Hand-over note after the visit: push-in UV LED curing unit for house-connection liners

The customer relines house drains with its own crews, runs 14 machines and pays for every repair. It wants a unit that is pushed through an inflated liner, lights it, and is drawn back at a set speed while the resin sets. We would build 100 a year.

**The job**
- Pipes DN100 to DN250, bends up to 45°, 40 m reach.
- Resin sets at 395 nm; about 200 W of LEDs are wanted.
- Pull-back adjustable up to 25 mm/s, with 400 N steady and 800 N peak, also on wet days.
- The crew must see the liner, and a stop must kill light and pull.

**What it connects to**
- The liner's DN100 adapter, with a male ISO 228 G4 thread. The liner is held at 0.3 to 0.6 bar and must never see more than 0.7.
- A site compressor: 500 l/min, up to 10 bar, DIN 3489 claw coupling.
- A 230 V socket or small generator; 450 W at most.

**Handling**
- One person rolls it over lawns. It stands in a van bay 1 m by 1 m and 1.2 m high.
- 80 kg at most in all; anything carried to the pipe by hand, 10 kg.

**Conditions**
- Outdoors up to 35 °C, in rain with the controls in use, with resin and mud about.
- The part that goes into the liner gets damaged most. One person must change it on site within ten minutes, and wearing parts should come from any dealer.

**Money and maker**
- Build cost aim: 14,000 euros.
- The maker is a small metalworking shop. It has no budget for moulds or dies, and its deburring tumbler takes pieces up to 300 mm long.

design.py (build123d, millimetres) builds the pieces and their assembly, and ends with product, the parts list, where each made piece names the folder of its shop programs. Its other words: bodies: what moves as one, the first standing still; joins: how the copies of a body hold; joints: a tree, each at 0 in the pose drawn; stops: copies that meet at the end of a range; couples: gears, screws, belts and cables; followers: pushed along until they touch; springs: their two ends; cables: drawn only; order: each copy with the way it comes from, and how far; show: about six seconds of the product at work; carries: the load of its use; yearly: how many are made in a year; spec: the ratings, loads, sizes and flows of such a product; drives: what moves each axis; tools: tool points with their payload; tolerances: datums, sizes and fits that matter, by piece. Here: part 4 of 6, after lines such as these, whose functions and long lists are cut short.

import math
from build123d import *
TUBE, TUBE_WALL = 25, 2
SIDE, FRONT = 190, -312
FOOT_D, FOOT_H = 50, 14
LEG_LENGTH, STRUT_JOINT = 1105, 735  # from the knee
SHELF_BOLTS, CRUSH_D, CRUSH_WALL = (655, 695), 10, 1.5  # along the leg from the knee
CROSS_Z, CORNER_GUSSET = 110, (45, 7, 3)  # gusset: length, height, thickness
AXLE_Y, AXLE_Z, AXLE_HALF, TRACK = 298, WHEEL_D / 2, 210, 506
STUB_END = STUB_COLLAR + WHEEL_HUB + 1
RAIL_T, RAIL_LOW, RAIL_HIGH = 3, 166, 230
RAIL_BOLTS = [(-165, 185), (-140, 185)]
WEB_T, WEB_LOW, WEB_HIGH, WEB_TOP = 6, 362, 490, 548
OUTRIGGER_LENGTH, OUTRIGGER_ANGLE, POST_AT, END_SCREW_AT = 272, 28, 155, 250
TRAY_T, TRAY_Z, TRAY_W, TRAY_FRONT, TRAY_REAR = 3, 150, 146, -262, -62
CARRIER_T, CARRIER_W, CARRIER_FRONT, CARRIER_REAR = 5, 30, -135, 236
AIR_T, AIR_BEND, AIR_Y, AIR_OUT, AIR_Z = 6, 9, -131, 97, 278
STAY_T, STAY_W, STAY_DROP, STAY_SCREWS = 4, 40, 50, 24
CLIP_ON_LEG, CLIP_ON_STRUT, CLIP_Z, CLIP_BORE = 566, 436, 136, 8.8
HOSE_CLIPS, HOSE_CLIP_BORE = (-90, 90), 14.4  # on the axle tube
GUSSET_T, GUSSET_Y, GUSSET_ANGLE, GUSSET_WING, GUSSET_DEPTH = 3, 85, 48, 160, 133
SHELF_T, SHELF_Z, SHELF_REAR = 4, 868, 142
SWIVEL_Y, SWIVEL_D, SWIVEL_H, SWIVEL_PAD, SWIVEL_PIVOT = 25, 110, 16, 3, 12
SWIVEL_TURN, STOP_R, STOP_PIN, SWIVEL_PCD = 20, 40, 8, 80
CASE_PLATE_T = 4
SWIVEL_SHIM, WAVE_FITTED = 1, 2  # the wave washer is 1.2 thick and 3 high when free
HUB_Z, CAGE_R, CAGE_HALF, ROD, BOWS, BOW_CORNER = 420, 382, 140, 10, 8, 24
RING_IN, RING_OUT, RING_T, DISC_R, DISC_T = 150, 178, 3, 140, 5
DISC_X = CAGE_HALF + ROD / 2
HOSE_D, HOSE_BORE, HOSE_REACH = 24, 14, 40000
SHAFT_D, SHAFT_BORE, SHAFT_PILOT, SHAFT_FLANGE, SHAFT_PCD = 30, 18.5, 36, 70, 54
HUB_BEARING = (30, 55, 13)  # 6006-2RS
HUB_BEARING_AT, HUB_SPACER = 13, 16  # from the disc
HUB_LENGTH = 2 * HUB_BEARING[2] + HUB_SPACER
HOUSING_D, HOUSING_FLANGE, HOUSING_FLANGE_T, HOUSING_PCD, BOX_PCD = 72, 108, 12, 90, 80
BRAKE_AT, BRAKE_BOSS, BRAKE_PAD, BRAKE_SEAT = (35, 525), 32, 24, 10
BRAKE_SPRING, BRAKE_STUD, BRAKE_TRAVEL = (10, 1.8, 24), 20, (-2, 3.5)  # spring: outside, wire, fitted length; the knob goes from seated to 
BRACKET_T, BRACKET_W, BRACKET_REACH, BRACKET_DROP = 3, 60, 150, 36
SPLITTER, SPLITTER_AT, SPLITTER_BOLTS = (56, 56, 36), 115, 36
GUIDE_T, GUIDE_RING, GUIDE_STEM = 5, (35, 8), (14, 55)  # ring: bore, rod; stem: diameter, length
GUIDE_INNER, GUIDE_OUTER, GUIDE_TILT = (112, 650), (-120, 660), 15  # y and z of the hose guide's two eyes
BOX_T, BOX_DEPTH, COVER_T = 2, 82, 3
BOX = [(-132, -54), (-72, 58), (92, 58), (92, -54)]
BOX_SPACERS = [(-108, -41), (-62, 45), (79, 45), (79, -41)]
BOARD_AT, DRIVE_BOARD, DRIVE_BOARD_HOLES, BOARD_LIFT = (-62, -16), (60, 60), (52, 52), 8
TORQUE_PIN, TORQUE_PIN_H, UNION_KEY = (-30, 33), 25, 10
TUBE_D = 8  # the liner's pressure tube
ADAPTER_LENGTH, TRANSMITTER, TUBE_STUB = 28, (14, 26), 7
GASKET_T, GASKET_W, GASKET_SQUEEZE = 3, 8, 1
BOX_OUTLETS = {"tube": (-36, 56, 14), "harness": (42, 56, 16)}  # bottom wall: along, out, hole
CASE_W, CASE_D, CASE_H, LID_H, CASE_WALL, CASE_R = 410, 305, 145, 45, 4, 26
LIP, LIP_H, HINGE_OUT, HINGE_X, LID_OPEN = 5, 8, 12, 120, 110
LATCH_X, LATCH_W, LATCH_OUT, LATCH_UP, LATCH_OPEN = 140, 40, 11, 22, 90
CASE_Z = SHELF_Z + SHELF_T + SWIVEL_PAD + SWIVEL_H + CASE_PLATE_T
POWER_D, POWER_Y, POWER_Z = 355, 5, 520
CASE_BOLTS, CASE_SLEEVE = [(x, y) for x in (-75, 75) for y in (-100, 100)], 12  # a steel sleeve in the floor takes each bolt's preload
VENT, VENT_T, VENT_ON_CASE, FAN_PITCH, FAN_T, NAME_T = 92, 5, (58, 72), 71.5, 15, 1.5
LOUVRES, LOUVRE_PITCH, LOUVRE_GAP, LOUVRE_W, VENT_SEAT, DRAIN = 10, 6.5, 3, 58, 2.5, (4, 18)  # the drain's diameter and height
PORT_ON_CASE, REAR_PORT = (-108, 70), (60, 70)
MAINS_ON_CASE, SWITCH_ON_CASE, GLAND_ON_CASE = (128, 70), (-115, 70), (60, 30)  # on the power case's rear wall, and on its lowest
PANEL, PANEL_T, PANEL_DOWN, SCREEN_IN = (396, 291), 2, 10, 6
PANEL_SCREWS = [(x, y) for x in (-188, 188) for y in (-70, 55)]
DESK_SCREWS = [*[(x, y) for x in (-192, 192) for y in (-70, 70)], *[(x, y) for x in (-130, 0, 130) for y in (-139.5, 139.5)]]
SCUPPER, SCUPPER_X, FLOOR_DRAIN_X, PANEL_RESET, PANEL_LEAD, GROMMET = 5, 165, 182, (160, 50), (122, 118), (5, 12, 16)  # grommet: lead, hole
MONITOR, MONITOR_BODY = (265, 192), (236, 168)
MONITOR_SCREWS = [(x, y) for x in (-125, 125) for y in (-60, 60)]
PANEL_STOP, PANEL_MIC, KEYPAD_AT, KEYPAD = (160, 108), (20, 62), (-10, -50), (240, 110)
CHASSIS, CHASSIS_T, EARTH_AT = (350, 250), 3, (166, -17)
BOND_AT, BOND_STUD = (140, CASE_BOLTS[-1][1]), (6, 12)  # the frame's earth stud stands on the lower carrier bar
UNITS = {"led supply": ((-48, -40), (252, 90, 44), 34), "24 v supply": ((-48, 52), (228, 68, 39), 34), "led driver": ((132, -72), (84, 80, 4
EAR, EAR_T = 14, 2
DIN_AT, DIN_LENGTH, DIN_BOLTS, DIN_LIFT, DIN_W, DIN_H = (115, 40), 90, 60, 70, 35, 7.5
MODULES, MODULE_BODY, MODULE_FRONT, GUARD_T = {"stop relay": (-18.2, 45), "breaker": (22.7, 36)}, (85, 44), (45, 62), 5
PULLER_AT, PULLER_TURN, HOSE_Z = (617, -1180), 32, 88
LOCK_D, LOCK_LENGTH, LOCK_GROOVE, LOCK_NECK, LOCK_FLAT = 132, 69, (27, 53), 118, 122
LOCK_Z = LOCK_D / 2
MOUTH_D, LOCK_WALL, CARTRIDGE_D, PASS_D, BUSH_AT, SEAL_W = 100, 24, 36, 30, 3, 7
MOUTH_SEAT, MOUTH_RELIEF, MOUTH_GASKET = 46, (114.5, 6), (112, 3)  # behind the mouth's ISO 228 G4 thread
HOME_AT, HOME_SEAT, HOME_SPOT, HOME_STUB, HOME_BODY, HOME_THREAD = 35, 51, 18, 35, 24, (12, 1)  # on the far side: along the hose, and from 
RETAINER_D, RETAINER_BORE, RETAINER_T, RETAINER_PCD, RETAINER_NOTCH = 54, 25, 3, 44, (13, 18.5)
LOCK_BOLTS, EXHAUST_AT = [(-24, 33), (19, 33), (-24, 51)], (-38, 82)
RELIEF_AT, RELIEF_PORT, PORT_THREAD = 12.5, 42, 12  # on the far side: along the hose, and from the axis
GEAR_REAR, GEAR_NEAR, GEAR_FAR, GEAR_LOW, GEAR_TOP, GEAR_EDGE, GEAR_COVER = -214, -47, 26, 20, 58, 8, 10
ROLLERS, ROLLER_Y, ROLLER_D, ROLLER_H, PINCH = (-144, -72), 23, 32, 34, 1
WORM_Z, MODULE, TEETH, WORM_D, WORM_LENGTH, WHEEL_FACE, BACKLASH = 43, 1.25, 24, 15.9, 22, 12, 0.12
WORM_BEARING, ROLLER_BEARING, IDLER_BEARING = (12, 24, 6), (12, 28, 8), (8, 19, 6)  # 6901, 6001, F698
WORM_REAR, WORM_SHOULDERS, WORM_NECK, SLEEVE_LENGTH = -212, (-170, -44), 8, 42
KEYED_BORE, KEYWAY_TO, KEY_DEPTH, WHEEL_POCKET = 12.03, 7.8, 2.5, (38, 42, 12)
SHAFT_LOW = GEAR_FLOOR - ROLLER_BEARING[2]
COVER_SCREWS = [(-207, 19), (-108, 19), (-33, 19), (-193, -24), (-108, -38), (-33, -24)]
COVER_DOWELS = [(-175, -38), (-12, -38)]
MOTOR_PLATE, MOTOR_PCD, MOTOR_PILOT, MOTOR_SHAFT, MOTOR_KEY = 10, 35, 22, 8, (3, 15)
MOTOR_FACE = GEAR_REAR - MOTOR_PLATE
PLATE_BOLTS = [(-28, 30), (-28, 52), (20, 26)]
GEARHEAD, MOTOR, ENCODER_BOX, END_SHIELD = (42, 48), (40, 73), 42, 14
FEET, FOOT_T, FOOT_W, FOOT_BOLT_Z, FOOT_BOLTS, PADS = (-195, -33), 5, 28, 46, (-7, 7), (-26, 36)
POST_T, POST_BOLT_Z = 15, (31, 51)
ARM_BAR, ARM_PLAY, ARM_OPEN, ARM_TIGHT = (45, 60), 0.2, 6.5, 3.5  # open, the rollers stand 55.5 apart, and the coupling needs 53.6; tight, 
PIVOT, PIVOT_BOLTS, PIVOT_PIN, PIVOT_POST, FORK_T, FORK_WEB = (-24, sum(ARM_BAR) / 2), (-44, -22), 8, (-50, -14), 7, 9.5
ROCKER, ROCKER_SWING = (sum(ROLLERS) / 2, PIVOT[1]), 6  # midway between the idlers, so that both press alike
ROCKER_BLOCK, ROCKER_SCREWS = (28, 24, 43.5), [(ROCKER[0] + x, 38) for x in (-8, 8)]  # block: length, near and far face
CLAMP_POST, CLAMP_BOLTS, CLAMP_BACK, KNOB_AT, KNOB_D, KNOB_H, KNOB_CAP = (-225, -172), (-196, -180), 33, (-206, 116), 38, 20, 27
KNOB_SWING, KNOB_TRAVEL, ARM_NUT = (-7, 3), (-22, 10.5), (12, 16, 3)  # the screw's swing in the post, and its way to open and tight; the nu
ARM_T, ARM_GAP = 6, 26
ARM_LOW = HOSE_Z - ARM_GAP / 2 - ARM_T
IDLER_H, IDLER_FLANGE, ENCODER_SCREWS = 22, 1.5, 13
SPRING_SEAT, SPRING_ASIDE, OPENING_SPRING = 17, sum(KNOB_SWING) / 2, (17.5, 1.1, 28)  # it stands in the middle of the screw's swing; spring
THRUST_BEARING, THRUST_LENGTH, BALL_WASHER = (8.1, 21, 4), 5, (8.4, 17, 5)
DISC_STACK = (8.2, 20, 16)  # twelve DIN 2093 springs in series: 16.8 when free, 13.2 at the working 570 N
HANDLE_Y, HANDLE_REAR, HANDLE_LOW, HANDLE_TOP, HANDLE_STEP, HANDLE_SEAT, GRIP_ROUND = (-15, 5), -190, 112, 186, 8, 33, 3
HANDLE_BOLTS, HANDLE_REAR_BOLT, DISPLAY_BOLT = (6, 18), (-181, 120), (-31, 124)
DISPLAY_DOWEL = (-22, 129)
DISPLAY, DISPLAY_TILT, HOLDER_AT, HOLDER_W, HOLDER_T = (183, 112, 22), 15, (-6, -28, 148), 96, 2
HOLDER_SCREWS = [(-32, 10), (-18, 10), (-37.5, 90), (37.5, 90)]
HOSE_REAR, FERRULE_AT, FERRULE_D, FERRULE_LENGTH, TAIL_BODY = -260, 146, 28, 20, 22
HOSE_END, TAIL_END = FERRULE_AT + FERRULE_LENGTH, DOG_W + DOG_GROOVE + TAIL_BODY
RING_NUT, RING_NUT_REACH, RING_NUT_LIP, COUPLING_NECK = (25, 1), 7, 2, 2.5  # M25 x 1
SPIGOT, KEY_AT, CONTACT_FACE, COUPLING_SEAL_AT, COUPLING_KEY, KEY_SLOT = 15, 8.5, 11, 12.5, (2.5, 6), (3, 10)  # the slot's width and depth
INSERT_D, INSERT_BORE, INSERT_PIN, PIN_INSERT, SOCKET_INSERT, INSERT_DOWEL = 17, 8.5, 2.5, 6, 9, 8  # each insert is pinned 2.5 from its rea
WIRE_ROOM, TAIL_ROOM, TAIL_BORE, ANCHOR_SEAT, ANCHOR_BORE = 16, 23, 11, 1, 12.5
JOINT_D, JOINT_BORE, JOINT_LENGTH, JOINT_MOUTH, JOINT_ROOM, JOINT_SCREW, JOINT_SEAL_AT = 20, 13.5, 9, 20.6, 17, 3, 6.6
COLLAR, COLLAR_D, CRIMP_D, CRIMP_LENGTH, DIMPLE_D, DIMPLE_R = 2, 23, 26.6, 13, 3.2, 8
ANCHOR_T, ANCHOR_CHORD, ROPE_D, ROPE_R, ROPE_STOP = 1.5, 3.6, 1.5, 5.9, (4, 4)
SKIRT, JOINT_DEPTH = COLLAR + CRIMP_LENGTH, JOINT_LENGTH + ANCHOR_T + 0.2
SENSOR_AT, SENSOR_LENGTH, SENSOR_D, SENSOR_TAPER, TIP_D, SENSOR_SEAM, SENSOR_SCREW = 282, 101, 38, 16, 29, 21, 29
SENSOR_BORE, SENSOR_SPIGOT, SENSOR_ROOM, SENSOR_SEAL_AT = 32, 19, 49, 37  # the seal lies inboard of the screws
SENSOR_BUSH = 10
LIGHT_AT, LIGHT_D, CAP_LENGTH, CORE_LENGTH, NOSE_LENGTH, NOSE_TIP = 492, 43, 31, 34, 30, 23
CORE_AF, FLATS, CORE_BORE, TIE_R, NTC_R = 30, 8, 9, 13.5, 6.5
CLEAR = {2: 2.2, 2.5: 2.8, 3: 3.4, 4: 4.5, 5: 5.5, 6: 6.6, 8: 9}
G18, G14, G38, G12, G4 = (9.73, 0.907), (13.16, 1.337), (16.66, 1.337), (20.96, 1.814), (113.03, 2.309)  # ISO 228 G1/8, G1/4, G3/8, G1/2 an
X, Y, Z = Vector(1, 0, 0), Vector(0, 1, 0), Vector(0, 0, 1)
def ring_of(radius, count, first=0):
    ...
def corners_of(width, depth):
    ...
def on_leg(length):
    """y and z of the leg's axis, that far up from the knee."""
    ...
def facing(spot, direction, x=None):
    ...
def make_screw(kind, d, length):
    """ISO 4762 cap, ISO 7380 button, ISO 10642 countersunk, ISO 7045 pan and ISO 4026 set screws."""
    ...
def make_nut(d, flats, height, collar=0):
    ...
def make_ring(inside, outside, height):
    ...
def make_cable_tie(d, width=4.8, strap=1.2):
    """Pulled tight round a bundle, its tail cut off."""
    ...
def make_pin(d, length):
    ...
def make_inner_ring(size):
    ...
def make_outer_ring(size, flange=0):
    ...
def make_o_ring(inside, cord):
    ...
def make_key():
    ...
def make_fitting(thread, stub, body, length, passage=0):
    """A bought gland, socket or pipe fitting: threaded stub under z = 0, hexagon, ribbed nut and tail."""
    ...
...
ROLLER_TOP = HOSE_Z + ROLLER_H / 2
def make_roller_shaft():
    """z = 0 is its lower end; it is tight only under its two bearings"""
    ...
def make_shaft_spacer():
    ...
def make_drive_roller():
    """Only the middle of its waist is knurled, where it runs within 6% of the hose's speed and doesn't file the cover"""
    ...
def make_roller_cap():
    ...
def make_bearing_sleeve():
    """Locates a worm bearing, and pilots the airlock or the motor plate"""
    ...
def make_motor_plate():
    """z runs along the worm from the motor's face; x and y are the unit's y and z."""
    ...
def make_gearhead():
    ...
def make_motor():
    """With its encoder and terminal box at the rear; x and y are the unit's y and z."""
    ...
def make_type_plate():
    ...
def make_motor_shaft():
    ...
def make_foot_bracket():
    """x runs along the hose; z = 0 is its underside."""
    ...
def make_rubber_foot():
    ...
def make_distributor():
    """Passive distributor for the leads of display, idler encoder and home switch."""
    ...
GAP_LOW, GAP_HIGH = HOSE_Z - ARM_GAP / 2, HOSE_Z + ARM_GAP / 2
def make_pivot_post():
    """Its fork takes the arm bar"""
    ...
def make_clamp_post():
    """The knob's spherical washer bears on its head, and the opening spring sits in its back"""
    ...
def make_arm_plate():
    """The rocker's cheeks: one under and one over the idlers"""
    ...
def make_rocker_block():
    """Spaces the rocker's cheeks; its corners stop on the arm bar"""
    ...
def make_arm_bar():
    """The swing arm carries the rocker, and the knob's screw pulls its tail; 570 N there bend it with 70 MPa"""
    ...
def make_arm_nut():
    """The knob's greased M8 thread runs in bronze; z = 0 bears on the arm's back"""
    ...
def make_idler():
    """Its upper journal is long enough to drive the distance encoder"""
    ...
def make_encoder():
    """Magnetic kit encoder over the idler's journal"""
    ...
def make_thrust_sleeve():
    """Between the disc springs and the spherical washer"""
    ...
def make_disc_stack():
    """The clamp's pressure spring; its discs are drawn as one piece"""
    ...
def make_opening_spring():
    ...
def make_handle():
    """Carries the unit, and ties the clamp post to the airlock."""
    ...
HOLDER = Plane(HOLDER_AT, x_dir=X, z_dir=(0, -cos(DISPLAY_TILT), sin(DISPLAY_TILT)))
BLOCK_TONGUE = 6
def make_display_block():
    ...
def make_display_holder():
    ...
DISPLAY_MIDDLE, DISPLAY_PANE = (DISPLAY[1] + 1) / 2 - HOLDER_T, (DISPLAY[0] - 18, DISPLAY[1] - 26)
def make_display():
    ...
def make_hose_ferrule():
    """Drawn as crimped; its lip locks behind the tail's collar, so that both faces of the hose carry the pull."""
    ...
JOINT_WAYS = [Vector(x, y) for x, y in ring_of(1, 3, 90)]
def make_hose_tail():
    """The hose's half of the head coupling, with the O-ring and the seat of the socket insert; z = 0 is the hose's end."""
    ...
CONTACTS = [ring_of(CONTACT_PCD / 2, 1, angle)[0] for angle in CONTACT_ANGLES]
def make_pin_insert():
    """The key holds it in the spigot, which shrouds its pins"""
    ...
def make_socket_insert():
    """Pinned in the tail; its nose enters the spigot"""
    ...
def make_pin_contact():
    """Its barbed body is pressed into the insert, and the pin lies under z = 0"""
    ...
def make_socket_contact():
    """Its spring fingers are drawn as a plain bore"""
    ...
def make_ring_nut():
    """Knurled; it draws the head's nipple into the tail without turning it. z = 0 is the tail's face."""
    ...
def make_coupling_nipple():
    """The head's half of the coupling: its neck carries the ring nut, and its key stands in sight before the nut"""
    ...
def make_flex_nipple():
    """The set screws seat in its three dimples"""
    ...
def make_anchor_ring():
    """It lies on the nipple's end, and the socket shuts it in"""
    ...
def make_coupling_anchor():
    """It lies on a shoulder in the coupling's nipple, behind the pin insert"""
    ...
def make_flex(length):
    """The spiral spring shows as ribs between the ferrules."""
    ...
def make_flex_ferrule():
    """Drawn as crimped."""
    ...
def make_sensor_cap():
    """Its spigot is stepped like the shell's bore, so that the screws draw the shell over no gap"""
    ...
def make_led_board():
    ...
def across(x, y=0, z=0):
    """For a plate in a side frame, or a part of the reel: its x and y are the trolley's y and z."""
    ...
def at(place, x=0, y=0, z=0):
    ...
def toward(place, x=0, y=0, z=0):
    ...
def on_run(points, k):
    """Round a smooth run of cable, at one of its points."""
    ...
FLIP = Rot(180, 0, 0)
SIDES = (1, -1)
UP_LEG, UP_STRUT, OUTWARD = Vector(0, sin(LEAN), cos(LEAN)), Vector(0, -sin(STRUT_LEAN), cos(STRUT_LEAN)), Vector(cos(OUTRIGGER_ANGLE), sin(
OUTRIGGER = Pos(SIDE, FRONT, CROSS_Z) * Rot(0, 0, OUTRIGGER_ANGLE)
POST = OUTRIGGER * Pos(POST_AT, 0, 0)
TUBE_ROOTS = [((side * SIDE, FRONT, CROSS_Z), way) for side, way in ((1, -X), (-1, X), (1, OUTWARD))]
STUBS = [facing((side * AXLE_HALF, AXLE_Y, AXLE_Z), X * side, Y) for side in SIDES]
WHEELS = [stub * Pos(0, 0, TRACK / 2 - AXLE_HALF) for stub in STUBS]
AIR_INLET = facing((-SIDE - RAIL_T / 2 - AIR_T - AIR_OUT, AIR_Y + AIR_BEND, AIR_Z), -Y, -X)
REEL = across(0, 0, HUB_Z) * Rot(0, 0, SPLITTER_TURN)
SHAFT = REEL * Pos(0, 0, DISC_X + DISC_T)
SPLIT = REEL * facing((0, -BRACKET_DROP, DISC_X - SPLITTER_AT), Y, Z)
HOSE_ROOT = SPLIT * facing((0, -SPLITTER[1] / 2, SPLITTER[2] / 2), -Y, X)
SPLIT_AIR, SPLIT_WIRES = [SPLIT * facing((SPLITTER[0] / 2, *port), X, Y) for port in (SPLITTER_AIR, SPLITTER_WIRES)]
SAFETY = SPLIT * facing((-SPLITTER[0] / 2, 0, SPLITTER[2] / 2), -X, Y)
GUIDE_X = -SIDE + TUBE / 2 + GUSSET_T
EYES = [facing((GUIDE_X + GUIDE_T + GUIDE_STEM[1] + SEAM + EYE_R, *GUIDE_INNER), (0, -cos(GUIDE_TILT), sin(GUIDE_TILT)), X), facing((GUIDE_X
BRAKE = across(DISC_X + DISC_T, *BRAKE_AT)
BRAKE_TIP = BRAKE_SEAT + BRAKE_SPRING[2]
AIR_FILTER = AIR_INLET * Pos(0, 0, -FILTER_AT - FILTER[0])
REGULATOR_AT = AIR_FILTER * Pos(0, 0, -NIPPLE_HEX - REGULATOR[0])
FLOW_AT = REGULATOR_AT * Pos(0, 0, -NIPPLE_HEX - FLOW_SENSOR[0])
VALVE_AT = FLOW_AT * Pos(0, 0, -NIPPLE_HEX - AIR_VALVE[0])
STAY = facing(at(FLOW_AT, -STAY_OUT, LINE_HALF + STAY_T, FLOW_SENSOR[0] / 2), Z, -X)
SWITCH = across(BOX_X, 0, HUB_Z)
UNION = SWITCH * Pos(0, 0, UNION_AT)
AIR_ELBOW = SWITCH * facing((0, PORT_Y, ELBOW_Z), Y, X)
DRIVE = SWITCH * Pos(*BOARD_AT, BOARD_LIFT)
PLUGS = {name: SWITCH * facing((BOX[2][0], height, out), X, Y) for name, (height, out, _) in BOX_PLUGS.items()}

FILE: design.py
PLUGS |= {name: SWITCH * facing((along, BOX[0][1], out), -Y, X) for name, (along, out, _) in BOX_OUTLETS.items()}
SWIVEL = Pos(0, SWIVEL_Y, SHELF_Z)
CASE = Pos(0, SWIVEL_Y, CASE_Z)
POWER = facing((-SIDE - TUBE / 2 - CARRIER_T, POWER_Y, POWER_Z), -X, Y)
LID = CASE * Pos(0, *HINGE_AT) * Rot(-LID_OPEN, 0, 0) * Pos(0, -HINGE_AT[0], 0)
POWER_LID = POWER * Pos(0, 0, CASE_H)
LATCHES, POWER_LATCHES = [[Pos(side * LATCH_X, -depth / 2 - LATCH_OUT, LATCH_UP) for side in SIDES] for depth in (CASE_D, POWER_D)]
DESK = CASE * Pos(0, 0, PANEL_SEAT + PANEL_T)
RESET = DESK * Pos(*PANEL_RESET)
STOPS = [SWITCH * facing(STOP_SPOT, STOP_WAY, Z), DESK * Pos(*PANEL_STOP)]
VENTS = [facing(at(case, side * CASE_W / 2, *VENT_ON_CASE), out, Z.cross(out)) for case in (POWER, CASE) for side in SIDES for out in [Vector(toward(case, x=side))]]
FAN_SCREWS = corners_of(FAN_PITCH, FAN_PITCH)
POWER_OUT = POWER * facing((-CASE_W / 2, *PORT_ON_CASE), -X, Vector(0, 0.45, 0.9).normalized())
MAINS, MAIN_SWITCH = POWER * facing((CASE_W / 2, *MAINS_ON_CASE), X, Z), POWER * facing((CASE_W / 2, *SWITCH_ON_CASE), X, Y)
AIR_GLAND = POWER * facing((GLAND_ON_CASE[0], POWER_D / 2, GLAND_ON_CASE[1]), Y, X)
BOND = POWER * Pos(*BOND_AT)
CASE_IN = CASE * facing((REAR_PORT[0], CASE_D / 2, REAR_PORT[1]), Y, X)
ON_CHASSIS = CASE_WALL + CHASSIS_T
DIN_RAIL = POWER * Pos(*DIN_AT, ON_CHASSIS + DIN_LIFT)
GUARD = POWER * Pos(0, 0, PANEL_SEAT)
UNIT_SPOTS = [*[POWER * Pos(*spot) for spot in POWER_EARS], *[CASE * Pos(*spot) for spot in ears_of("computer")], POWER * Pos(*EARTH_AT)]

PULLER = Pos(*PULLER_AT, 0) * Rot(0, 0, PULLER_TURN)
HOSE = PULLER * facing((0, 0, HOSE_Z), X, -Z)
LOCK = PULLER * facing((0, 0, LOCK_Z), X, -Z)
HOME = PULLER * facing((HOME_AT, HOME_SEAT, HOSE_Z), Y, X)
WORM = PULLER * facing((0, 0, WORM_Z), X, -Z)
MOTOR_AT = PULLER * facing((MOTOR_FACE, 0, WORM_Z), X, Y)
MOTOR_PLUG = MOTOR_AT * facing((-9, 3, -GEARHEAD[1] - MOTOR[1] - ENCODER_BOX), -Z, X)
DRIVEN = [PULLER * Pos(x, -ROLLER_Y, 0) for x in ROLLERS]
IDLERS = [PULLER * Pos(x, ROLLER_Y, HOSE_Z) for x in ROLLERS]
IDLER_SEATS = [idler * turn * Pos(0, 0, ARM_GAP / 2 - IDLER_FLANGE) for turn in (FLIP, Pos()) for idler in IDLERS]
ENCODER = IDLERS[0] * Pos(0, 0, ARM_GAP / 2 + ARM_T)
KNOB = PULLER * facing((KNOB_AT[0], 0, KNOB_AT[1]), Y, X)
KNOB_BASE, KNOB_STUD = HANDLE_Y[1] - BALL_WASHER[2] - THRUST_LENGTH - DISC_STACK[2] - THRUST_BEARING[2], 130
KNOB_NUT = ARM_BAR[1] + ARM_NUT[2] - KNOB_TRAVEL[0]
EXHAUST = PULLER * facing((0, *EXHAUST_AT), -X, Z)
RELIEF = PULLER * facing((RELIEF_AT, LOCK_D / 2, LOCK_Z), Y, Z)
DISTRIBUTOR = PULLER * facing((FEET[0], GEAR_NEAR - FOOT_T, FOOT_BOLT_Z), -Y, X)
SCREEN = PULLER * HOLDER.location * Pos(0, DISPLAY_MIDDLE, HOLDER_T)

JUNCTION, BRANCH = (330, 0, 105), (-500, -9, 44)
HARNESS_D, TIED_AT = 18, (3, 6)
HARNESS = [JUNCTION, (365, -20, 45), (430, -90, 14), (515, -280, 10), (440, -492, 9), (230, -590, 9), (10, -632, 10), (-265, -690, 9), (-405, -885, 9), (-390, -1144, 9), (-224, -1430, 9), (-91, -1515, 9), (40, -1520, 14), at(PULLER, *BRANCH)]
PRESSURE_TUBE = [BRANCH, (-445, -25, 36), (-375, -45, 22), (-300, -62, 19), (-200, -78, 40), (-110, -62, 72), (-34, *EXHAUST_AT)]

SENSOR = HOSE * Pos(0, 0, SENSOR_AT)
SENSOR_BOARD_AT = SENSOR_SEAM + SENSOR_SPIGOT + 3
CORE = HOSE * Pos(0, 0, LIGHT_AT + CAP_LENGTH)
NOSE = CORE * Pos(0, 0, CORE_LENGTH)
FLEX_SEATS = [HOSE_END + TAIL_END, SENSOR_AT + SKIRT, SENSOR_AT + SENSOR_LENGTH - SKIRT, LIGHT_AT + SKIRT]
NIPPLES = [HOSE * Pos(0, 0, seat) * Rot(0, 180 * (k % 2), 0) for k, seat in enumerate(FLEX_SEATS)]
FLEX_ENDS = [place * Pos(0, 0, COLLAR + COUPLING_NECK * (k == 0)) for k, place in enumerate(NIPPLES)]
COUPLING = NIPPLES[0]
ANCHORS = [COUPLING * Pos(0, 0, ANCHOR_SEAT - ANCHOR_T), *[place * Pos(0, 0, -JOINT_LENGTH - ANCHOR_T) for place in NIPPLES[1:]]]
ROPE_STOPS = [place * Pos(0, -ROPE_R, 0) * FLIP for place in ANCHORS]

PINS_AT, SOCKETS_AT = COUPLING * Pos(0, 0, -CONTACT_FACE), COUPLING * Pos(0, 0, -CONTACT_FACE - SOCKET_INSERT)
JOINT_SCREWS = [place * facing(out * (DIMPLE_R + 10) - Z * JOINT_SCREW, out) for place in NIPPLES[1:] for out in JOINT_WAYS]
FLEX_LENGTHS = [round((FLEX_ENDS[k + 1].position - FLEX_ENDS[k].position).length) for k in (0, 2)]
LED_PLACES = [CORE * facing((x, y, CORE_LENGTH / 2), (x, y, 0), Z) for x, y in ring_of(CORE_AF / 2, FLATS)]

if __name__ == "__main__":
    leg, strut, rail, stub, carrier = make_leg(), make_strut(), make_side_rail(), make_stub_axle(), make_carrier_bar()
    tyre, rim, grip, clip, foot, bow = make_tyre(), make_rim(), make_grip(), make_clip(), make_tube_plug(FOOT_D, FOOT_H), make_bow()
    latch, name_plate, vent, fan, chassis = make_latch(), make_name_plate(), make_vent_plate(), make_fan(), make_chassis()
    stop_button, contact_block, wheel, shaft, spacer, key = make_stop_button(), make_contact_block(), make_worm_wheel(), make_roller_shaft(), make_shaft_spacer(), make_key()
    roller, roller_cap, sleeve, foot_bracket, pad = make_drive_roller(), make_roller_cap(), make_bearing_sleeve(), make_foot_bracket(), make_rubber_foot()
    arm_plate, idler, bush, nipple, ferrule, led_board = make_arm_plate(), make_idler(), make_guide_bush(), make_flex_nipple(), make_flex_ferrule(), make_led_board()
    nut4, nut6, nut8, nut16, nut25 = make_nut(4, 7, 3.2, 1.8), make_nut(6, 10, 5.2, 1.8), make_nut(8, 13, 6.8, 2.4), make_nut(16, 19, 3), make_nut(25, 29, 4)
    stud, joint_seal, crush_sleeve = make_pin(4, 12), make_o_ring(17.5, 1.5), make_crush_sleeve()
    pin_contact, socket_contact, earth_tag, case_sleeve = make_pin_contact(), make_socket_contact(), make_ring(4.3, 9, EAR_T), make_ring(CLEAR[6], CASE_SLEEVE, CASE_WALL)
    screws = {}
    screw = lambda *size: screws.get(size) or screws.setdefault(size, make_screw(*size))
    assembly = Compound(children=[
        # trolley
        *[Pos(side * SIDE, FRONT, 0) * leg for side in SIDES],  # Leg
        *[facing((side * SIDE, AXLE_Y, AXLE_Z), X, UP_STRUT) * strut for side in SIDES],  # Strut
        *[across(side * SIDE - TUBE / 2, *on_leg(s)) * crush_sleeve for side in SIDES for s in SHELF_BOLTS],  # Crush sleeve
        Pos(-SIDE, FRONT, CROSS_Z) * make_cross_tube(),  # Cross tube-1
        Pos(0, AXLE_Y, AXLE_Z) * make_axle_tube(),  # Axle tube-1
        *[place * stub for place in STUBS],  # Stub axle
        *[across(side * SIDE - RAIL_T / 2) * rail for side in SIDES],  # Side rail
        across(SIDE - WEB_T / 2) * make_hub_web(),  # Hub web-1
        across(SIDE - WEB_T / 2, *BRAKE_AT) * make_brake_boss(),  # Brake boss-1
        *[across(-SIDE - TUBE / 2 - CARRIER_T, 0, POWER_Z + y) * carrier for _, y in CASE_BOLTS[:2]],  # Carrier bar
        BOND * make_bond_stud(),  # Bond stud-1
        STAY * make_air_stay(),  # Air stay-1
        OUTRIGGER * make_outrigger(),  # Outrigger-1
        *[facing(root, way.cross(Z * side), way) * Pos(0, 0, -CORNER_GUSSET[2] / 2) * make_corner_gusset() for root, way in TUBE_ROOTS for side in SIDES],  # Corner gusset
        OUTRIGGER * Pos(END_SCREW_AT, 0, -TUBE / 2) * FLIP * screw("cap", 4, TUBE),  # End screw-1
        OUTRIGGER * facing((OUTRIGGER_LENGTH, 0, 0), -X) * make_tube_plug(TUBE, 4),  # End plug-1
        POST * make_tray_post(),  # Tray post-1
        POST * Pos(0, 0, -TUBE / 2 - 10) * FLIP * screw("set", 6, 10),  # Post set screw-1
        Pos(SIDE + RAIL_T / 2, 0, TRAY_Z) * make_tray(),  # Tray-1
        Pos(SIDE + RAIL_T / 2, TRAY_MIDDLE, TRAY_Z) * make_strap(),  # Strap-1
        POST * Pos(0, 0, TRAY_Z + TRAY_T - CROSS_Z) * screw("button", 6, 12),  # Tray screw-1
        across(-SIDE - RAIL_T / 2 - AIR_T) * make_air_bracket(),  # Air bracket-1
        *[facing((SIDE + RAIL_T / 2 + TRAY_T, *spot), X) * screw("button", 6, 16) for spot in RAIL_BOLTS],  # Rail bolt
        *[facing((-SIDE - RAIL_T / 2 - AIR_T, *spot), -X) * screw("button", 6, 20) for spot in RAIL_BOLTS],  # Air bracket bolt
        *[facing((side * (SIDE - RAIL_T / 2), *spot), X * -side) * nut6 for side in SIDES for spot in RAIL_BOLTS],  # Rail nut
        AIR_INLET * make_ball_valve(),  # Ball valve-1
        AIR_INLET * make_valve_lever(),  # Valve lever-1
        AIR_INLET * Pos(0, 0, -AIR_T) * FLIP * make_nut(G12[0], 27, 6),  # Valve nut-1
        AIR_INLET * Pos(0, 0, 66) * make_claw_coupling(),  # Claw coupling-1
        AIR_FILTER * make_air_filter(),  # Air filter-1
        *[place * FLIP * make_double_nipple() for place in (AIR_FILTER, REGULATOR_AT, FLOW_AT)],  # Double nipple
        REGULATOR_AT * make_regulator(),  # Regulator-1
        FLOW_AT * make_flow_sensor(),  # Flow sensor-1
        *[STAY * Pos(STAY_OUT, way * STAY_SCREWS / 2, 0) * FLIP * screw("button", 4, 10) for way in SIDES],  # Stay screw
        VALVE_AT * make_air_valve(),  # Air valve-1
        VALVE_AT * FLIP * make_fitting(G12[0], 11, 25, 30, 9),  # Valve fitting-1
        *[Pos(side * SIDE, FRONT, FOOT_H) * foot for side in SIDES],  # Foot
        *[facing((side * SIDE, *on_leg(LEG_LENGTH)), UP_LEG, X * side) * grip for side in SIDES],  # Grip
        facing((SIDE, *on_leg(CLIP_ON_LEG)), UP_LEG, X) * clip,  # Clip-1
        facing(Vector(SIDE, AXLE_Y, AXLE_Z) + UP_STRUT * CLIP_ON_STRUT, UP_STRUT, X) * clip,  # Clip-2
        facing((SIDE, FRONT, CLIP_Z), Z, X) * clip,  # Clip-3
        *[across(x, AXLE_Y, AXLE_Z) * make_clip(HOSE_CLIP_BORE) for x in HOSE_CLIPS],  # Hose clip
        *[place * tyre for place in WHEELS],  # Tyre
        *[place * rim for place in WHEELS],  # Rim
        *[place * Pos(0, 0, STUB_END) * make_ring(8.4, 24, 2) for place in STUBS],  # Wheel washer
        *[place * Pos(0, 0, STUB_END + 2) * screw("button", 8, 16) for place in STUBS],  # Wheel screw
        # shelf and swivel
        across(SIDE - TUBE / 2 - GUSSET_T) * make_right_gusset(),  # Right gusset-1
        across(-SIDE + TUBE / 2) * make_left_gusset(),  # Left gusset-1
        SWIVEL * make_shelf(),  # Shelf-1
        *[facing((SIDE + TUBE / 2, *on_leg(s)), X) * screw("button", 6, 40) for s in SHELF_BOLTS],  # Shelf bolt
        *[facing((-SIDE - TUBE / 2, *on_leg(s)), -X) * screw("button", 6, 45) for s in SHELF_BOLTS],  # Guide bolt
        across(GUIDE_X) * make_guide_plate(),  # Guide plate-1
        across(GUIDE_X + GUIDE_T, *GUIDE_INNER) * make_guide_stem(),  # Guide stem-1
        across(GUIDE_X, *GUIDE_INNER) * FLIP * screw("cap", 6, 16),  # Stem screw-1
        *[place * make_guide_ring() for place in EYES],  # Guide ring
        *[facing((x, *on_leg(s)), X * -side) * nut6 for side, x in zip(SIDES, (-GUIDE_X, GUIDE_X + GUIDE_T)) for s in SHELF_BOLTS],  # Shelf nut
        SWIVEL * Pos(0, 0, SHELF_T) * make_swivel_pad(),  # Swivel pad-1
        SWIVEL * Pos(0, 0, SHELF_T + SWIVEL_PAD) * make_swivel_hub(),  # Swivel hub-1
        SWIVEL * Pos(0, STOP_R, 0) * make_pin(STOP_PIN, 20),  # Stop pin-1
        SWIVEL * Pos(0, 0, -SWIVEL_SHIM) * make_ring(12.2, 25, SWIVEL_SHIM),  # Swivel washer-1
        SWIVEL * Pos(0, 0, -SWIVEL_SHIM - WAVE_FITTED) * make_ring(13, 24, WAVE_FITTED),  # Swivel spring washer-1
        SWIVEL * Pos(0, 0, -SWIVEL_SHIM - WAVE_FITTED) * FLIP * make_shoulder_screw(),  # Swivel screw-1
        CASE * Pos(0, 0, -CASE_PLATE_T) * make_case_plate(),  # Case plate-1
        *[CASE * Pos(x, y, 0) * screw("sunk", 4, 12) for x, y in ring_of(SWIVEL_PCD / 2, 4, 45)],  # Case plate screw
        # reel
        *[REEL * Rot(0, 0, 360 * k / BOWS) * bow for k in range(BOWS)],  # Bow
        REEL * Pos(0, 0, -CAGE_HALF) * make_open_ring(),  # Open ring-1
        REEL * Pos(0, 0, CAGE_HALF - ROD / 2 - RING_T) * make_flat_ring(),  # Flat ring-1
        REEL * Pos(0, 0, DISC_X) * make_hub_disc(),  # Hub disc-1
        REEL * make_coil(),  # Hose coil-1
        SHAFT * make_reel_shaft(),  # Reel shaft-1
        *[REEL * Pos(x, y, DISC_X) * FLIP * screw("cap", 6, 12) for x, y in ring_of(SHAFT_PCD / 2, 4, 45)[:2]],  # Hub screw
        *[REEL * Pos(x, y, DISC_X - BRACKET_T) * FLIP * screw("cap", 6, 16) for x, y in ring_of(SHAFT_PCD / 2, 4, 45)[2:]],  # Bracket screw
        *[SHAFT * Pos(0, 0, HUB_BEARING_AT + k * (HUB_LENGTH - HUB_BEARING[2])) * make_inner_ring(HUB_BEARING) for k in (0, 1)],  # Hub inner ring
        *[SHAFT * Pos(0, 0, HUB_BEARING_AT + k * (HUB_LENGTH - HUB_BEARING[2])) * make_outer_ring(HUB_BEARING) for k in (0, 1)],  # Hub outer ring
        SHAFT * Pos(0, 0, HUB_BEARING_AT + HUB_BEARING[2]) * make_inner_spacer(),  # Inner spacer-1
        SHAFT * Pos(0, 0, HUB_BEARING_AT + HUB_BEARING[2]) * make_outer_spacer(),  # Outer spacer-1
        SHAFT * Pos(0, 0, HUB_BEARING_AT + HUB_LENGTH) * make_slotted_nut(),  # Shaft nut-1
        SWITCH * make_bearing_housing(),  # Bearing housing-1
        *[SWITCH * Pos(x, y, -6.5) * screw("cap", 6, 12) for x, y in ring_of(HOUSING_PCD / 2, 4, 45)],  # Housing screw
        BRAKE * make_brake_pad(),  # Brake pad-1
        BRAKE * Pos(0, 0, BRAKE_SEAT) * make_brake_spring(),  # Brake spring-1
        BRAKE * Pos(0, 0, BRAKE_TIP + BRAKE_STUD) * make_knob(40, 22, 12, BRAKE_STUD, 6),  # Brake knob-1
        REEL * facing((0, 0, DISC_X), -Z, -X) * make_splitter_bracket(),  # Splitter bracket-1
        SPLIT * make_splitter(),  # Splitter-1
        *[SPLIT * Pos(way * SPLITTER_BOLTS / 2, 12, -BRACKET_T) * FLIP * screw("cap", 5, 10) for way in SIDES],  # Splitter screw
        HOSE_ROOT * make_fitting(G12[0], 11, 30, 70, 11),  # Hose fitting-1
        SPLIT_AIR * make_fitting(G14[0], 8, 17, 20, 8),  # Air fitting-1
        SPLIT_WIRES * make_fitting(12, 8, 16.5, 22, 6),  # Wire gland-1
        SAFETY * make_relief_valve(),  # Safety valve-1
        UNION * make_union_rotor(),  # Union rotor-1
        UNION * make_union_stator(),  # Union stator-1
        # switch box
        SWITCH * make_switch_box(),  # Switch box-1
        *[SWITCH * Pos(x, y, BOX_T) * screw("button", 5, 12) for x, y in ring_of(BOX_PCD / 2, 4)],  # Box screw
        SWITCH * Pos(*TORQUE_PIN, 0) * make_ring(4, 7.1, TORQUE_PIN_H),  # Torque pin-1
        SWITCH * Pos(*TORQUE_PIN, TORQUE_PIN_H + 1) * screw("cap", 4, 6),  # Tether screw-1
        PLUGS["air"] * make_fitting(G12[0], 11, 25, 30, 9),  # Inlet fitting-1
        PLUGS["air"] * Pos(0, 0, -BOX_T) * FLIP * make_inlet_adapter(),  # Inlet adapter-1
        AIR_ELBOW * make_elbow(),  # Air elbow-1
        *[SWITCH * Pos(x, y, 0) * make_pin(4, 10) for x, y in BOX_SPACERS],  # Box stud
        *[SWITCH * Pos(x, y, BOX_T) * make_nut(4, 7, BOX_DEPTH - BOX_T) for x, y in BOX_SPACERS],  # Cover spacer
        SWITCH * Pos(0, 0, BOX_DEPTH - GASKET_T) * make_box_gasket(),  # Box gasket-1
        SWITCH * Pos(0, 0, BOX_DEPTH) * make_box_cover(),  # Box cover-1
        *[SWITCH * Pos(x, y, BOX_DEPTH + COVER_T) * screw("button", 4, 10) for x, y in BOX_SPACERS],  # Box cover screw
        *[DRIVE * Pos(x, y, -BOARD_LIFT) * make_ring(3, 4.2, BOARD_LIFT) for x, y in corners_of(*DRIVE_BOARD_HOLES)],  # Board standoff
        DRIVE * make_drive_board(),  # Drive board-1
        *[DRIVE * Pos(x, y, 1.6) * screw("pan", 3, 6) for x, y in corners_of(*DRIVE_BOARD_HOLES)],  # Board screw
        *[place * make_ring(22.3, 44, 1) for place in STOPS],  # Stop collar
        *[place * stop_button for place in STOPS],  # Stop button
        *[place * Pos(0, 0, -BOX_T) * FLIP * contact_block for place in STOPS],  # Contact block
        *[place * make_fitting(16, 8, 21, 44) for place in (PLUGS["monitor"], CASE_IN)],  # Monitor connector
        PLUGS["system"] * make_fitting(25, 10, 33, 84),  # System connector-1
        PLUGS["harness"] * make_fitting(16, 8, 21, 52),  # Harness connector-1
        PLUGS["tube"] * make_tube_coupling(),  # Tube coupling-1
        PLUGS["tube"] * Pos(0, 0, -TUBE_STUB) * FLIP * make_transmitter(),  # Pressure sensor-1
        PLUGS["tube"] * Pos(0, 0, -BOX_T) * FLIP * make_nut(14, 17, 3),  # Coupling nut-1
        *[PLUGS[name] * Pos(0, 0, -BOX_T) * FLIP * nut16 for name in ("monitor", "harness")],  # Small lock nut
        CASE_IN * Pos(0, 0, -CASE_WALL) * FLIP * nut16,  # Small lock nut-3
        DESK * Pos(*PANEL_MIC, -PANEL_T) * FLIP * nut16,  # Small lock nut-4
        AIR_GLAND * Pos(0, 0, -CASE_WALL) * FLIP * nut16,  # Small lock nut-5
        PLUGS["system"] * Pos(0, 0, -BOX_T) * FLIP * nut25,  # Large lock nut-1
        *[place * Pos(0, 0, -CASE_WALL) * FLIP * nut25 for place in (MAINS, POWER_OUT)],  # Large lock nut
        # power case and monitor case
        POWER * make_power_case(),  # Power case-1
        POWER * make_case_handle(POWER_D),  # Power case handle-1
        POWER_LID * make_case_lid(POWER_D),  # Power case lid-1
        *[POWER_LID * place * latch for place in POWER_LATCHES],  # Power case latch
        CASE * make_monitor_case(),  # Monitor case-1
        CASE * make_case_handle(CASE_D),  # Monitor case handle-1
        CASE * facing((0, -CASE_D / 2, 119), -Y, X) * name_plate,  # Name plate-1
        LID * make_case_lid(CASE_D),  # Monitor case lid-1
        *[LID * place * Rot(-LATCH_OPEN, 0, 0) * latch for place in LATCHES],  # Monitor case latch
        *[case * facing((side * (HINGE_X + 30), depth / 2 + HINGE_OUT, CASE_H), X * -side) * make_pin(4, 60) for case, depth in ((POWER, POWER_D), (CASE, CASE_D)) for side in SIDES],  # Hinge pin
        *[case * Pos(0, 0, CASE_WALL) * chassis for case in (POWER, CASE)],  # Chassis
        *[case * Pos(x, y, 0) * case_sleeve for case in (POWER, CASE) for x, y in CASE_BOLTS],  # Case sleeve
        *[case * Pos(x, y, ON_CHASSIS) * screw("button", 6, 20) for case in (POWER, CASE) for x, y in CASE_BOLTS],  # Case screw
        *[case * Pos(x, y, -plate) * FLIP * nut6 for case, plate in ((POWER, CARRIER_T), (CASE, CASE_PLATE_T)) for x, y in CASE_BOLTS],  # Case nut
        *[place * Pos(0, 0, CASE_WALL) * stud for place in (*UNIT_SPOTS, *[POWER * Pos(*spot) for spot in DIN_FEET])],  # Chassis stud
        POWER * Pos(*UNITS["led supply"][0], ON_CHASSIS) * make_unit("led supply"),  # LED supply-1
        POWER * Pos(*UNITS["24 v supply"][0], ON_CHASSIS) * make_unit("24 v supply"),  # Control supply-1
        POWER * Pos(*UNITS["led driver"][0], ON_CHASSIS) * make_unit("led driver"),  # LED driver-1
        CASE * Pos(*UNITS["computer"][0], ON_CHASSIS) * make_unit("computer"),  # Computer-1
        *[place * earth_tag for place in (POWER * Pos(*EARTH_AT, ON_CHASSIS), BOND * Pos(0, 0, BOND_STUD[1]))],  # Earth tag
        BOND * Pos(0, 0, BOND_STUD[1] + EAR_T) * screw("button", 4, 8),  # Bond screw-1
        *[place * Pos(0, 0, ON_CHASSIS + EAR_T) * nut4 for place in UNIT_SPOTS],  # Stud nut
        *[POWER * Pos(*spot, ON_CHASSIS) * make_nut(4, 7, DIN_LIFT) for spot in DIN_FEET],  # Rail spacer
        DIN_RAIL * make_din_rail(),  # DIN rail-1
        *[POWER * Pos(*spot, ON_CHASSIS + DIN_LIFT + 1) * screw("button", 4, 10) for spot in DIN_FEET],  # DIN rail screw
        DIN_RAIL * Pos(MODULES["breaker"][0], 0, DIN_H) * make_module("breaker"),  # Breaker-1
        DIN_RAIL * Pos(MODULES["stop relay"][0], 0, DIN_H) * make_module("stop relay"),  # Stop relay-1
        GUARD * make_guard_panel(),  # Guard panel-1
        *[GUARD * Pos(x, y, GUARD_T) * screw("button", 4, 12) for x, y in PANEL_SCREWS],  # Guard screw
        *[place * vent for place in VENTS],  # Vent plate
        *[place * Pos(0, 0, -CASE_WALL) * FLIP * fan for place in VENTS[:3]],  # Fan
        *[place * Pos(x, y, VENT_SEAT) * screw("button", 4, 30) for place in VENTS[:3] for x, y in FAN_SCREWS],  # Fan screw
        *[VENTS[3] * Pos(x, y, VENT_SEAT) * screw("button", 4, 16) for x, y in FAN_SCREWS],  # Vent screw
        *[place * Pos(x, y, -CASE_WALL - fan_t) * FLIP * nut4 for place, fan_t in zip(VENTS, (FAN_T, FAN_T, FAN_T, 0)) for x, y in FAN_SCREWS],  # Vent nut
        MAINS * make_fitting(25, 12, 36, 24),  # Mains inlet-1
        MAIN_SWITCH * make_main_switch(),  # Main switch-1
        MAIN_SWITCH * make_switch_knob(),  # Main switch knob-1
        MAIN_SWITCH * Pos(0, 0, -CASE_WALL) * FLIP * make_switch_block(),  # Main switch block-1
        AIR_GLAND * make_fitting(16, 8, 21, 22, 9),  # Air line gland-1
        POWER_OUT * make_elbow_plug(),  # Power connector-1
        DESK * Pos(0, 0, -PANEL_T) * make_control_panel(),  # Control panel-1
        CASE * Pos(0, 0, GROOVE_FLOOR_Z) * make_panel_gasket(),  # Panel gasket-1
        DESK * Pos(*PANEL_LEAD, -PANEL_T) * make_lead_grommet(),  # Lead grommet-1
        RESET * make_reset_button(),  # Reset button-1
        RESET * Pos(0, 0, -PANEL_T) * FLIP * contact_block,  # Reset block-1
        DESK * Pos(*KEYPAD_AT) * make_keypad(),  # Keypad-1
        DESK * Pos(*PANEL_MIC) * make_mic_socket(),  # Microphone socket-1
        DESK * Pos(*PANEL_MIC) * make_microphone(),  # Microphone-1
        *[DESK * Pos(x, y, 0) * screw("button", 4, 10) for x, y in DESK_SCREWS],  # Panel screw
        LID * Pos(0, 0, SCREEN_IN) * make_screen_panel(),  # Screen panel-1
        *[LID * Pos(x, y, SCREEN_IN) * FLIP * screw("button", 4, 10) for x, y in PANEL_SCREWS],  # Panel screw
        LID * Pos(0, 0, SCREEN_IN) * make_monitor(),  # Monitor-1
        LID * Pos(0, 0, SCREEN_IN - 7) * make_pane(MONITOR[0] - 28.5, MONITOR[1] - 24.5, 16),  # Monitor pane-1
        *[LID * Pos(x, y, SCREEN_IN + PANEL_T) * screw("pan", 3, 6) for x, y in MONITOR_SCREWS],  # Monitor screw
        # retraction unit
        PULLER * make_gear_housing(),  # Gear housing-1
        WORM * make_worm(),  # Worm-1
        *[WORM * Pos(0, 0, z) * make_inner_ring(WORM_BEARING) for z in (WORM_SHOULDERS[0] - WORM_BEARING[2], WORM_SHOULDERS[1])],  # Worm inner ring
        *[WORM * Pos(0, 0, z) * make_outer_ring(WORM_BEARING) for z in (WORM_SHOULDERS[0] - WORM_BEARING[2], WORM_SHOULDERS[1])],  # Worm outer ring

        *[WORM * Pos(0, 0, z) * sleeve for z in (WORM_SHOULDERS[0] - WORM_BEARING[2] - SLEEVE_LENGTH, WORM_SHOULDERS[1] + WORM_BEARING[2])],  # Bearing sleeve
        *[place * Pos(0, 0, SHAFT_LOW) * shaft for place in DRIVEN],  # Roller shaft
        *[place * Pos(0, 0, z) * make_inner_ring(ROLLER_BEARING) for z in (SHAFT_LOW, GEAR_TOP) for place in DRIVEN],  # Roller inner ring
        *[place * Pos(0, 0, z) * make_outer_ring(ROLLER_BEARING) for z in (SHAFT_LOW, GEAR_TOP) for place in DRIVEN],  # Roller outer ring
        *[place * Pos(0, 0, z + ROLLER_BEARING[2]) * spacer for z in (SHAFT_LOW, GEAR_TOP) for place in DRIVEN],  # Shaft spacer
        *[place * facing((ROLLER_BEARING[0] / 2 - KEY_DEPTH, 0, z), X, Z) * key for z in KEY_HEIGHTS for place in DRIVEN],  # Key
        *[place * Pos(0, 0, WORM_Z - WHEEL_FACE / 2) * wheel for place in DRIVEN],  # Worm wheel
        *[place * Pos(0, 0, HOSE_Z) * roller for place in DRIVEN],  # Drive roller
        *[place * Pos(0, 0, ROLLER_TOP) * roller_cap for place in DRIVEN],  # Roller cap
        *[place * Pos(0, 0, ROLLER_TOP + 4) * screw("sunk", 4, 12) for place in DRIVEN],  # Roller screw
        *[place * Pos(0, 0, GEAR_LOW) * make_housing_cap() for place in DRIVEN],  # Housing cap
        PULLER * Pos(0, 0, GEAR_TOP) * make_gear_cover(),  # Gear cover-1
        *[PULLER * Pos(x, y, GEAR_TOP - 7) * make_pin(4, 16) for x, y in COVER_DOWELS],  # Cover dowel
        *[PULLER * Pos(x, y, GEAR_TOP + GEAR_COVER) * screw("sunk", 4, 20) for x, y in COVER_SCREWS],  # Cover screw
        MOTOR_AT * make_motor_plate(),  # Motor plate-1
        MOTOR_AT * make_motor(),  # Motor-1
        MOTOR_AT * make_type_plate(),  # Type plate-1
        MOTOR_AT * make_gearhead(),  # Gearhead-1
        MOTOR_AT * make_motor_shaft(),  # Motor shaft-1
        MOTOR_PLUG * make_fitting(16, 8, 22, 34),  # Motor connector-1
        *[MOTOR_AT * Pos(x, y, MOTOR_PLATE) * screw("sunk", 4, 16) for x, y in ring_of(MOTOR_PCD / 2, 4, 45)],  # Motor screw
        *[PULLER * facing((MOTOR_FACE, y, z), -X) * screw("cap", 4, 20) for y, z in PLATE_BOLTS],  # Motor plate screw
        *[PULLER * Pos(x, 0, GEAR_LOW - FOOT_T) * foot_bracket for x in FEET],  # Foot bracket
        *[PULLER * Pos(x, y, GEAR_LOW - FOOT_T) * pad for x in FEET for y in PADS],  # Rubber foot
        DISTRIBUTOR * make_distributor(),  # Distributor-1
        *[DISTRIBUTOR * Pos(x, 0, 14) * screw("button", 5, 30) for x in FOOT_BOLTS],  # Rear foot screw
        *[PULLER * facing((FEET[1] + x, GEAR_NEAR - FOOT_T, FOOT_BOLT_Z), -Y) * screw("button", 5, 16) for x in FOOT_BOLTS],  # Front foot screw
        LOCK * make_airlock(),  # Airlock-1
        LOCK * Pos(0, 0, MOUTH_SEAT) * make_ring(MOUTH_D, *MOUTH_GASKET),  # Mouth gasket-1
        HOME * make_home_switch(),  # Home switch-1
        *[PULLER * facing((LOCK_WALL, y, z), X) * make_ring(6.7, 11, 1) for y, z in LOCK_BOLTS],  # Bonded seal
        *[PULLER * facing((LOCK_WALL + 1, y, z), X) * screw("cap", 6, 35) for y, z in LOCK_BOLTS],  # Airlock screw
        *[HOSE * Pos(0, 0, BUSH_AT) * Rot(0, 0, turn) * bush for turn in (0, 180)],  # Guide bush
        HOSE * Pos(0, 0, LOCK_WALL - SEAL_W) * make_lip_seal(),  # Lip seal-1
        *[HOSE * Pos(0, 0, LOCK_WALL) * Rot(0, 0, turn) * make_seal_retainer() for turn in (0, 180)],  # Seal retainer
        *[HOSE * Pos(x, y, LOCK_WALL + RETAINER_T) * screw("cap", 3, 10) for x, y in ring_of(RETAINER_PCD / 2, 4, 45)],  # Retainer screw
        EXHAUST * make_exhaust_valve(),  # Exhaust valve-1
        RELIEF * make_relief_valve(),  # Relief valve-1
        PULLER * make_pivot_post(),  # Pivot post-1
        PULLER * make_clamp_post(),  # Clamp post-1
        *[PULLER * facing((x, GEAR_FAR + POST_T, z), Y) * screw("cap", 5, 25) for x in PIVOT_BOLTS + CLAMP_BOLTS for z in POST_BOLT_Z],  # Post screw
        *[PULLER * Pos(0, 0, z) * arm_plate for z in (ARM_LOW, ARM_LOW + ARM_T + ARM_GAP)],  # Arm plate
        PULLER * make_arm_bar(),  # Arm bar-1
        PULLER * Pos(0, 0, GAP_LOW) * make_rocker_block(),  # Rocker block-1
        *[PULLER * Pos(x, y, HOSE_Z) * turn * Pos(0, 0, ARM_GAP / 2 + ARM_T) * screw("button", 5, 16) for turn in (FLIP, Pos()) for x, y in ROCKER_SCREWS],  # Arm screw
        PULLER * Pos(*PIVOT, GAP_LOW - FORK_T) * make_pin(PIVOT_PIN, 40),  # Pivot pin-1
        PULLER * Pos(*ROCKER, ARM_LOW) * make_pin(PIVOT_PIN, 40),  # Rocker pin-1
        *[place * idler for place in IDLERS],  # Idler
        *[place * make_inner_ring(IDLER_BEARING) for place in IDLER_SEATS],  # Idler inner ring
        *[place * make_outer_ring(IDLER_BEARING, IDLER_FLANGE) for place in IDLER_SEATS],  # Idler outer ring
        ENCODER * make_encoder(),  # Distance encoder-1
        *[ENCODER * Pos(way * ENCODER_SCREWS, 0, 3) * screw("cap", 3, 8) for way in SIDES],  # Encoder screw
        KNOB * Pos(0, 0, KNOB_BASE) * FLIP * make_knob(KNOB_D, KNOB_H, 8, KNOB_STUD, 16, KNOB_CAP),  # Clamp knob-1
        KNOB * Pos(0, 0, KNOB_BASE) * make_ring(*THRUST_BEARING),  # Thrust bearing-1
        KNOB * Pos(0, 0, KNOB_BASE + THRUST_BEARING[2]) * make_disc_stack(),  # Disc stack-1
        KNOB * Pos(0, 0, KNOB_BASE + THRUST_BEARING[2] + DISC_STACK[2]) * make_thrust_sleeve(),  # Thrust sleeve-1
        KNOB * Pos(0, 0, HANDLE_Y[1] - BALL_WASHER[2]) * make_ring(*BALL_WASHER),  # Spherical washer-1
        KNOB * Pos(0, 0, ARM_BAR[1]) * make_arm_nut(),  # Arm nut-1
        KNOB * Pos(SPRING_ASIDE, 0, SPRING_SEAT) * make_opening_spring(),  # Opening spring-1
        KNOB * Pos(0, 0, KNOB_NUT) * nut8,  # Knob nut-1
        PULLER * make_handle(),  # Handle-1
        *[PULLER * Pos(x, sum(HANDLE_Y) / 2, LOCK_FLAT + 10) * screw("cap", 5, 20) for x in HANDLE_BOLTS],  # Handle screw
        PULLER * facing((HANDLE_REAR_BOLT[0], HANDLE_Y[0] + 7, HANDLE_REAR_BOLT[1]), -Y) * screw("cap", 6, 25),  # Handle bolt-1
        PULLER * facing((DISPLAY_DOWEL[0], HANDLE_Y[0] - 6, DISPLAY_DOWEL[1]), Y) * make_pin(4, 12),  # Display dowel-1
        PULLER * make_display_block(),  # Display block-1
        PULLER * facing((DISPLAY_BOLT[0], HANDLE_Y[0] - 14, DISPLAY_BOLT[1]), -Y) * screw("cap", 6, 30),  # Display bolt-1
        PULLER * HOLDER.location * make_display_holder(),  # Display holder-1
        SCREEN * make_display(),  # Display-1
        SCREEN * Pos(0, 7, DISPLAY[2] - 1) * make_pane(DISPLAY_PANE[0] - 2.5, DISPLAY_PANE[1] - 2.5, 1),  # Display pane-1
        *[PULLER * HOLDER.location * Pos(x, y, -BLOCK_TONGUE) * FLIP * screw("button", 4, 16) for x, y in HOLDER_SCREWS[:2]],  # Lower display screw
        *[PULLER * HOLDER.location * Pos(x, y, 0) * FLIP * screw("button", 4, 10) for x, y in HOLDER_SCREWS[2:]],  # Upper display screw
        *[on_run(HARNESS, k) * make_cable_tie(HARNESS_D - 1) for k in TIED_AT],  # Harness tie
        PULLER * on_run(PRESSURE_TUBE, 2) * Pos(0, 0, -6) * make_ring(TUBE_D, TUBE_D + 5, 12),  # Tube marker-1
        # hose and head
        HOSE * Pos(0, 0, HOSE_REAR) * make_ring(HOSE_BORE, HOSE_D, HOSE_END - HOSE_REAR),  # Hose-1
        HOSE * Pos(0, 0, FERRULE_AT) * make_hose_ferrule(),  # Hose ferrule-1
        HOSE * Pos(0, 0, HOSE_END) * make_hose_tail(),  # Hose tail-1
        COUPLING * Pos(0, 0, -COUPLING_SEAL_AT) * make_o_ring(19.5, 1.5),  # Coupling seal-1
        SOCKETS_AT * make_socket_insert(),  # Socket insert-1
        *[SOCKETS_AT * Pos(x, y, 0) * socket_contact for x, y in CONTACTS],  # Socket contact
        SOCKETS_AT * facing((0, FERRULE_D / 2 - 0.1, INSERT_PIN), -Y) * make_pin(COUPLING_KEY[0], INSERT_DOWEL),  # Insert dowel-1
        COUPLING * make_coupling_nipple(),  # Coupling nipple-1
        PINS_AT * make_pin_insert(),  # Pin insert-1
        *[PINS_AT * Pos(x, y, 0) * pin_contact for x, y in CONTACTS],  # Pin contact
        COUPLING * facing((0, RING_NUT[0] / 2 - 0.75, -KEY_AT), -Y) * make_pin(*COUPLING_KEY),  # Coupling key-1
        COUPLING * make_ring_nut(),  # Ring nut-1
        ANCHORS[0] * make_coupling_anchor(),  # Coupling anchor-1
        *[place * nipple for place in NIPPLES[1:]],  # Flex nipple
        *[place * screw("set", 3, 10) for place in JOINT_SCREWS],  # Joint screw
        *[place * make_anchor_ring() for place in ANCHORS[1:]],  # Anchor ring
        *[place * make_ring(ROPE_D, *ROPE_STOP) for place in ROPE_STOPS],  # Rope stop
        *[place * Pos(0, 0, -JOINT_SEAL_AT) * joint_seal for place in NIPPLES[1:]],  # Joint seal
        *[place * ferrule for place in FLEX_ENDS],  # Flex ferrule
        FLEX_ENDS[0] * make_flex(FLEX_LENGTHS[0]),  # Rear flex-1
        FLEX_ENDS[2] * make_flex(FLEX_LENGTHS[1]),  # Front flex-1
        SENSOR * make_sensor_cap(),  # Sensor cap-1
        SENSOR * Pos(0, 0, SENSOR_SEAM + SENSOR_SPIGOT - SENSOR_BUSH) * make_ring(14, JOINT_ROOM + 0.2, SENSOR_BUSH),  # Cable bush-1
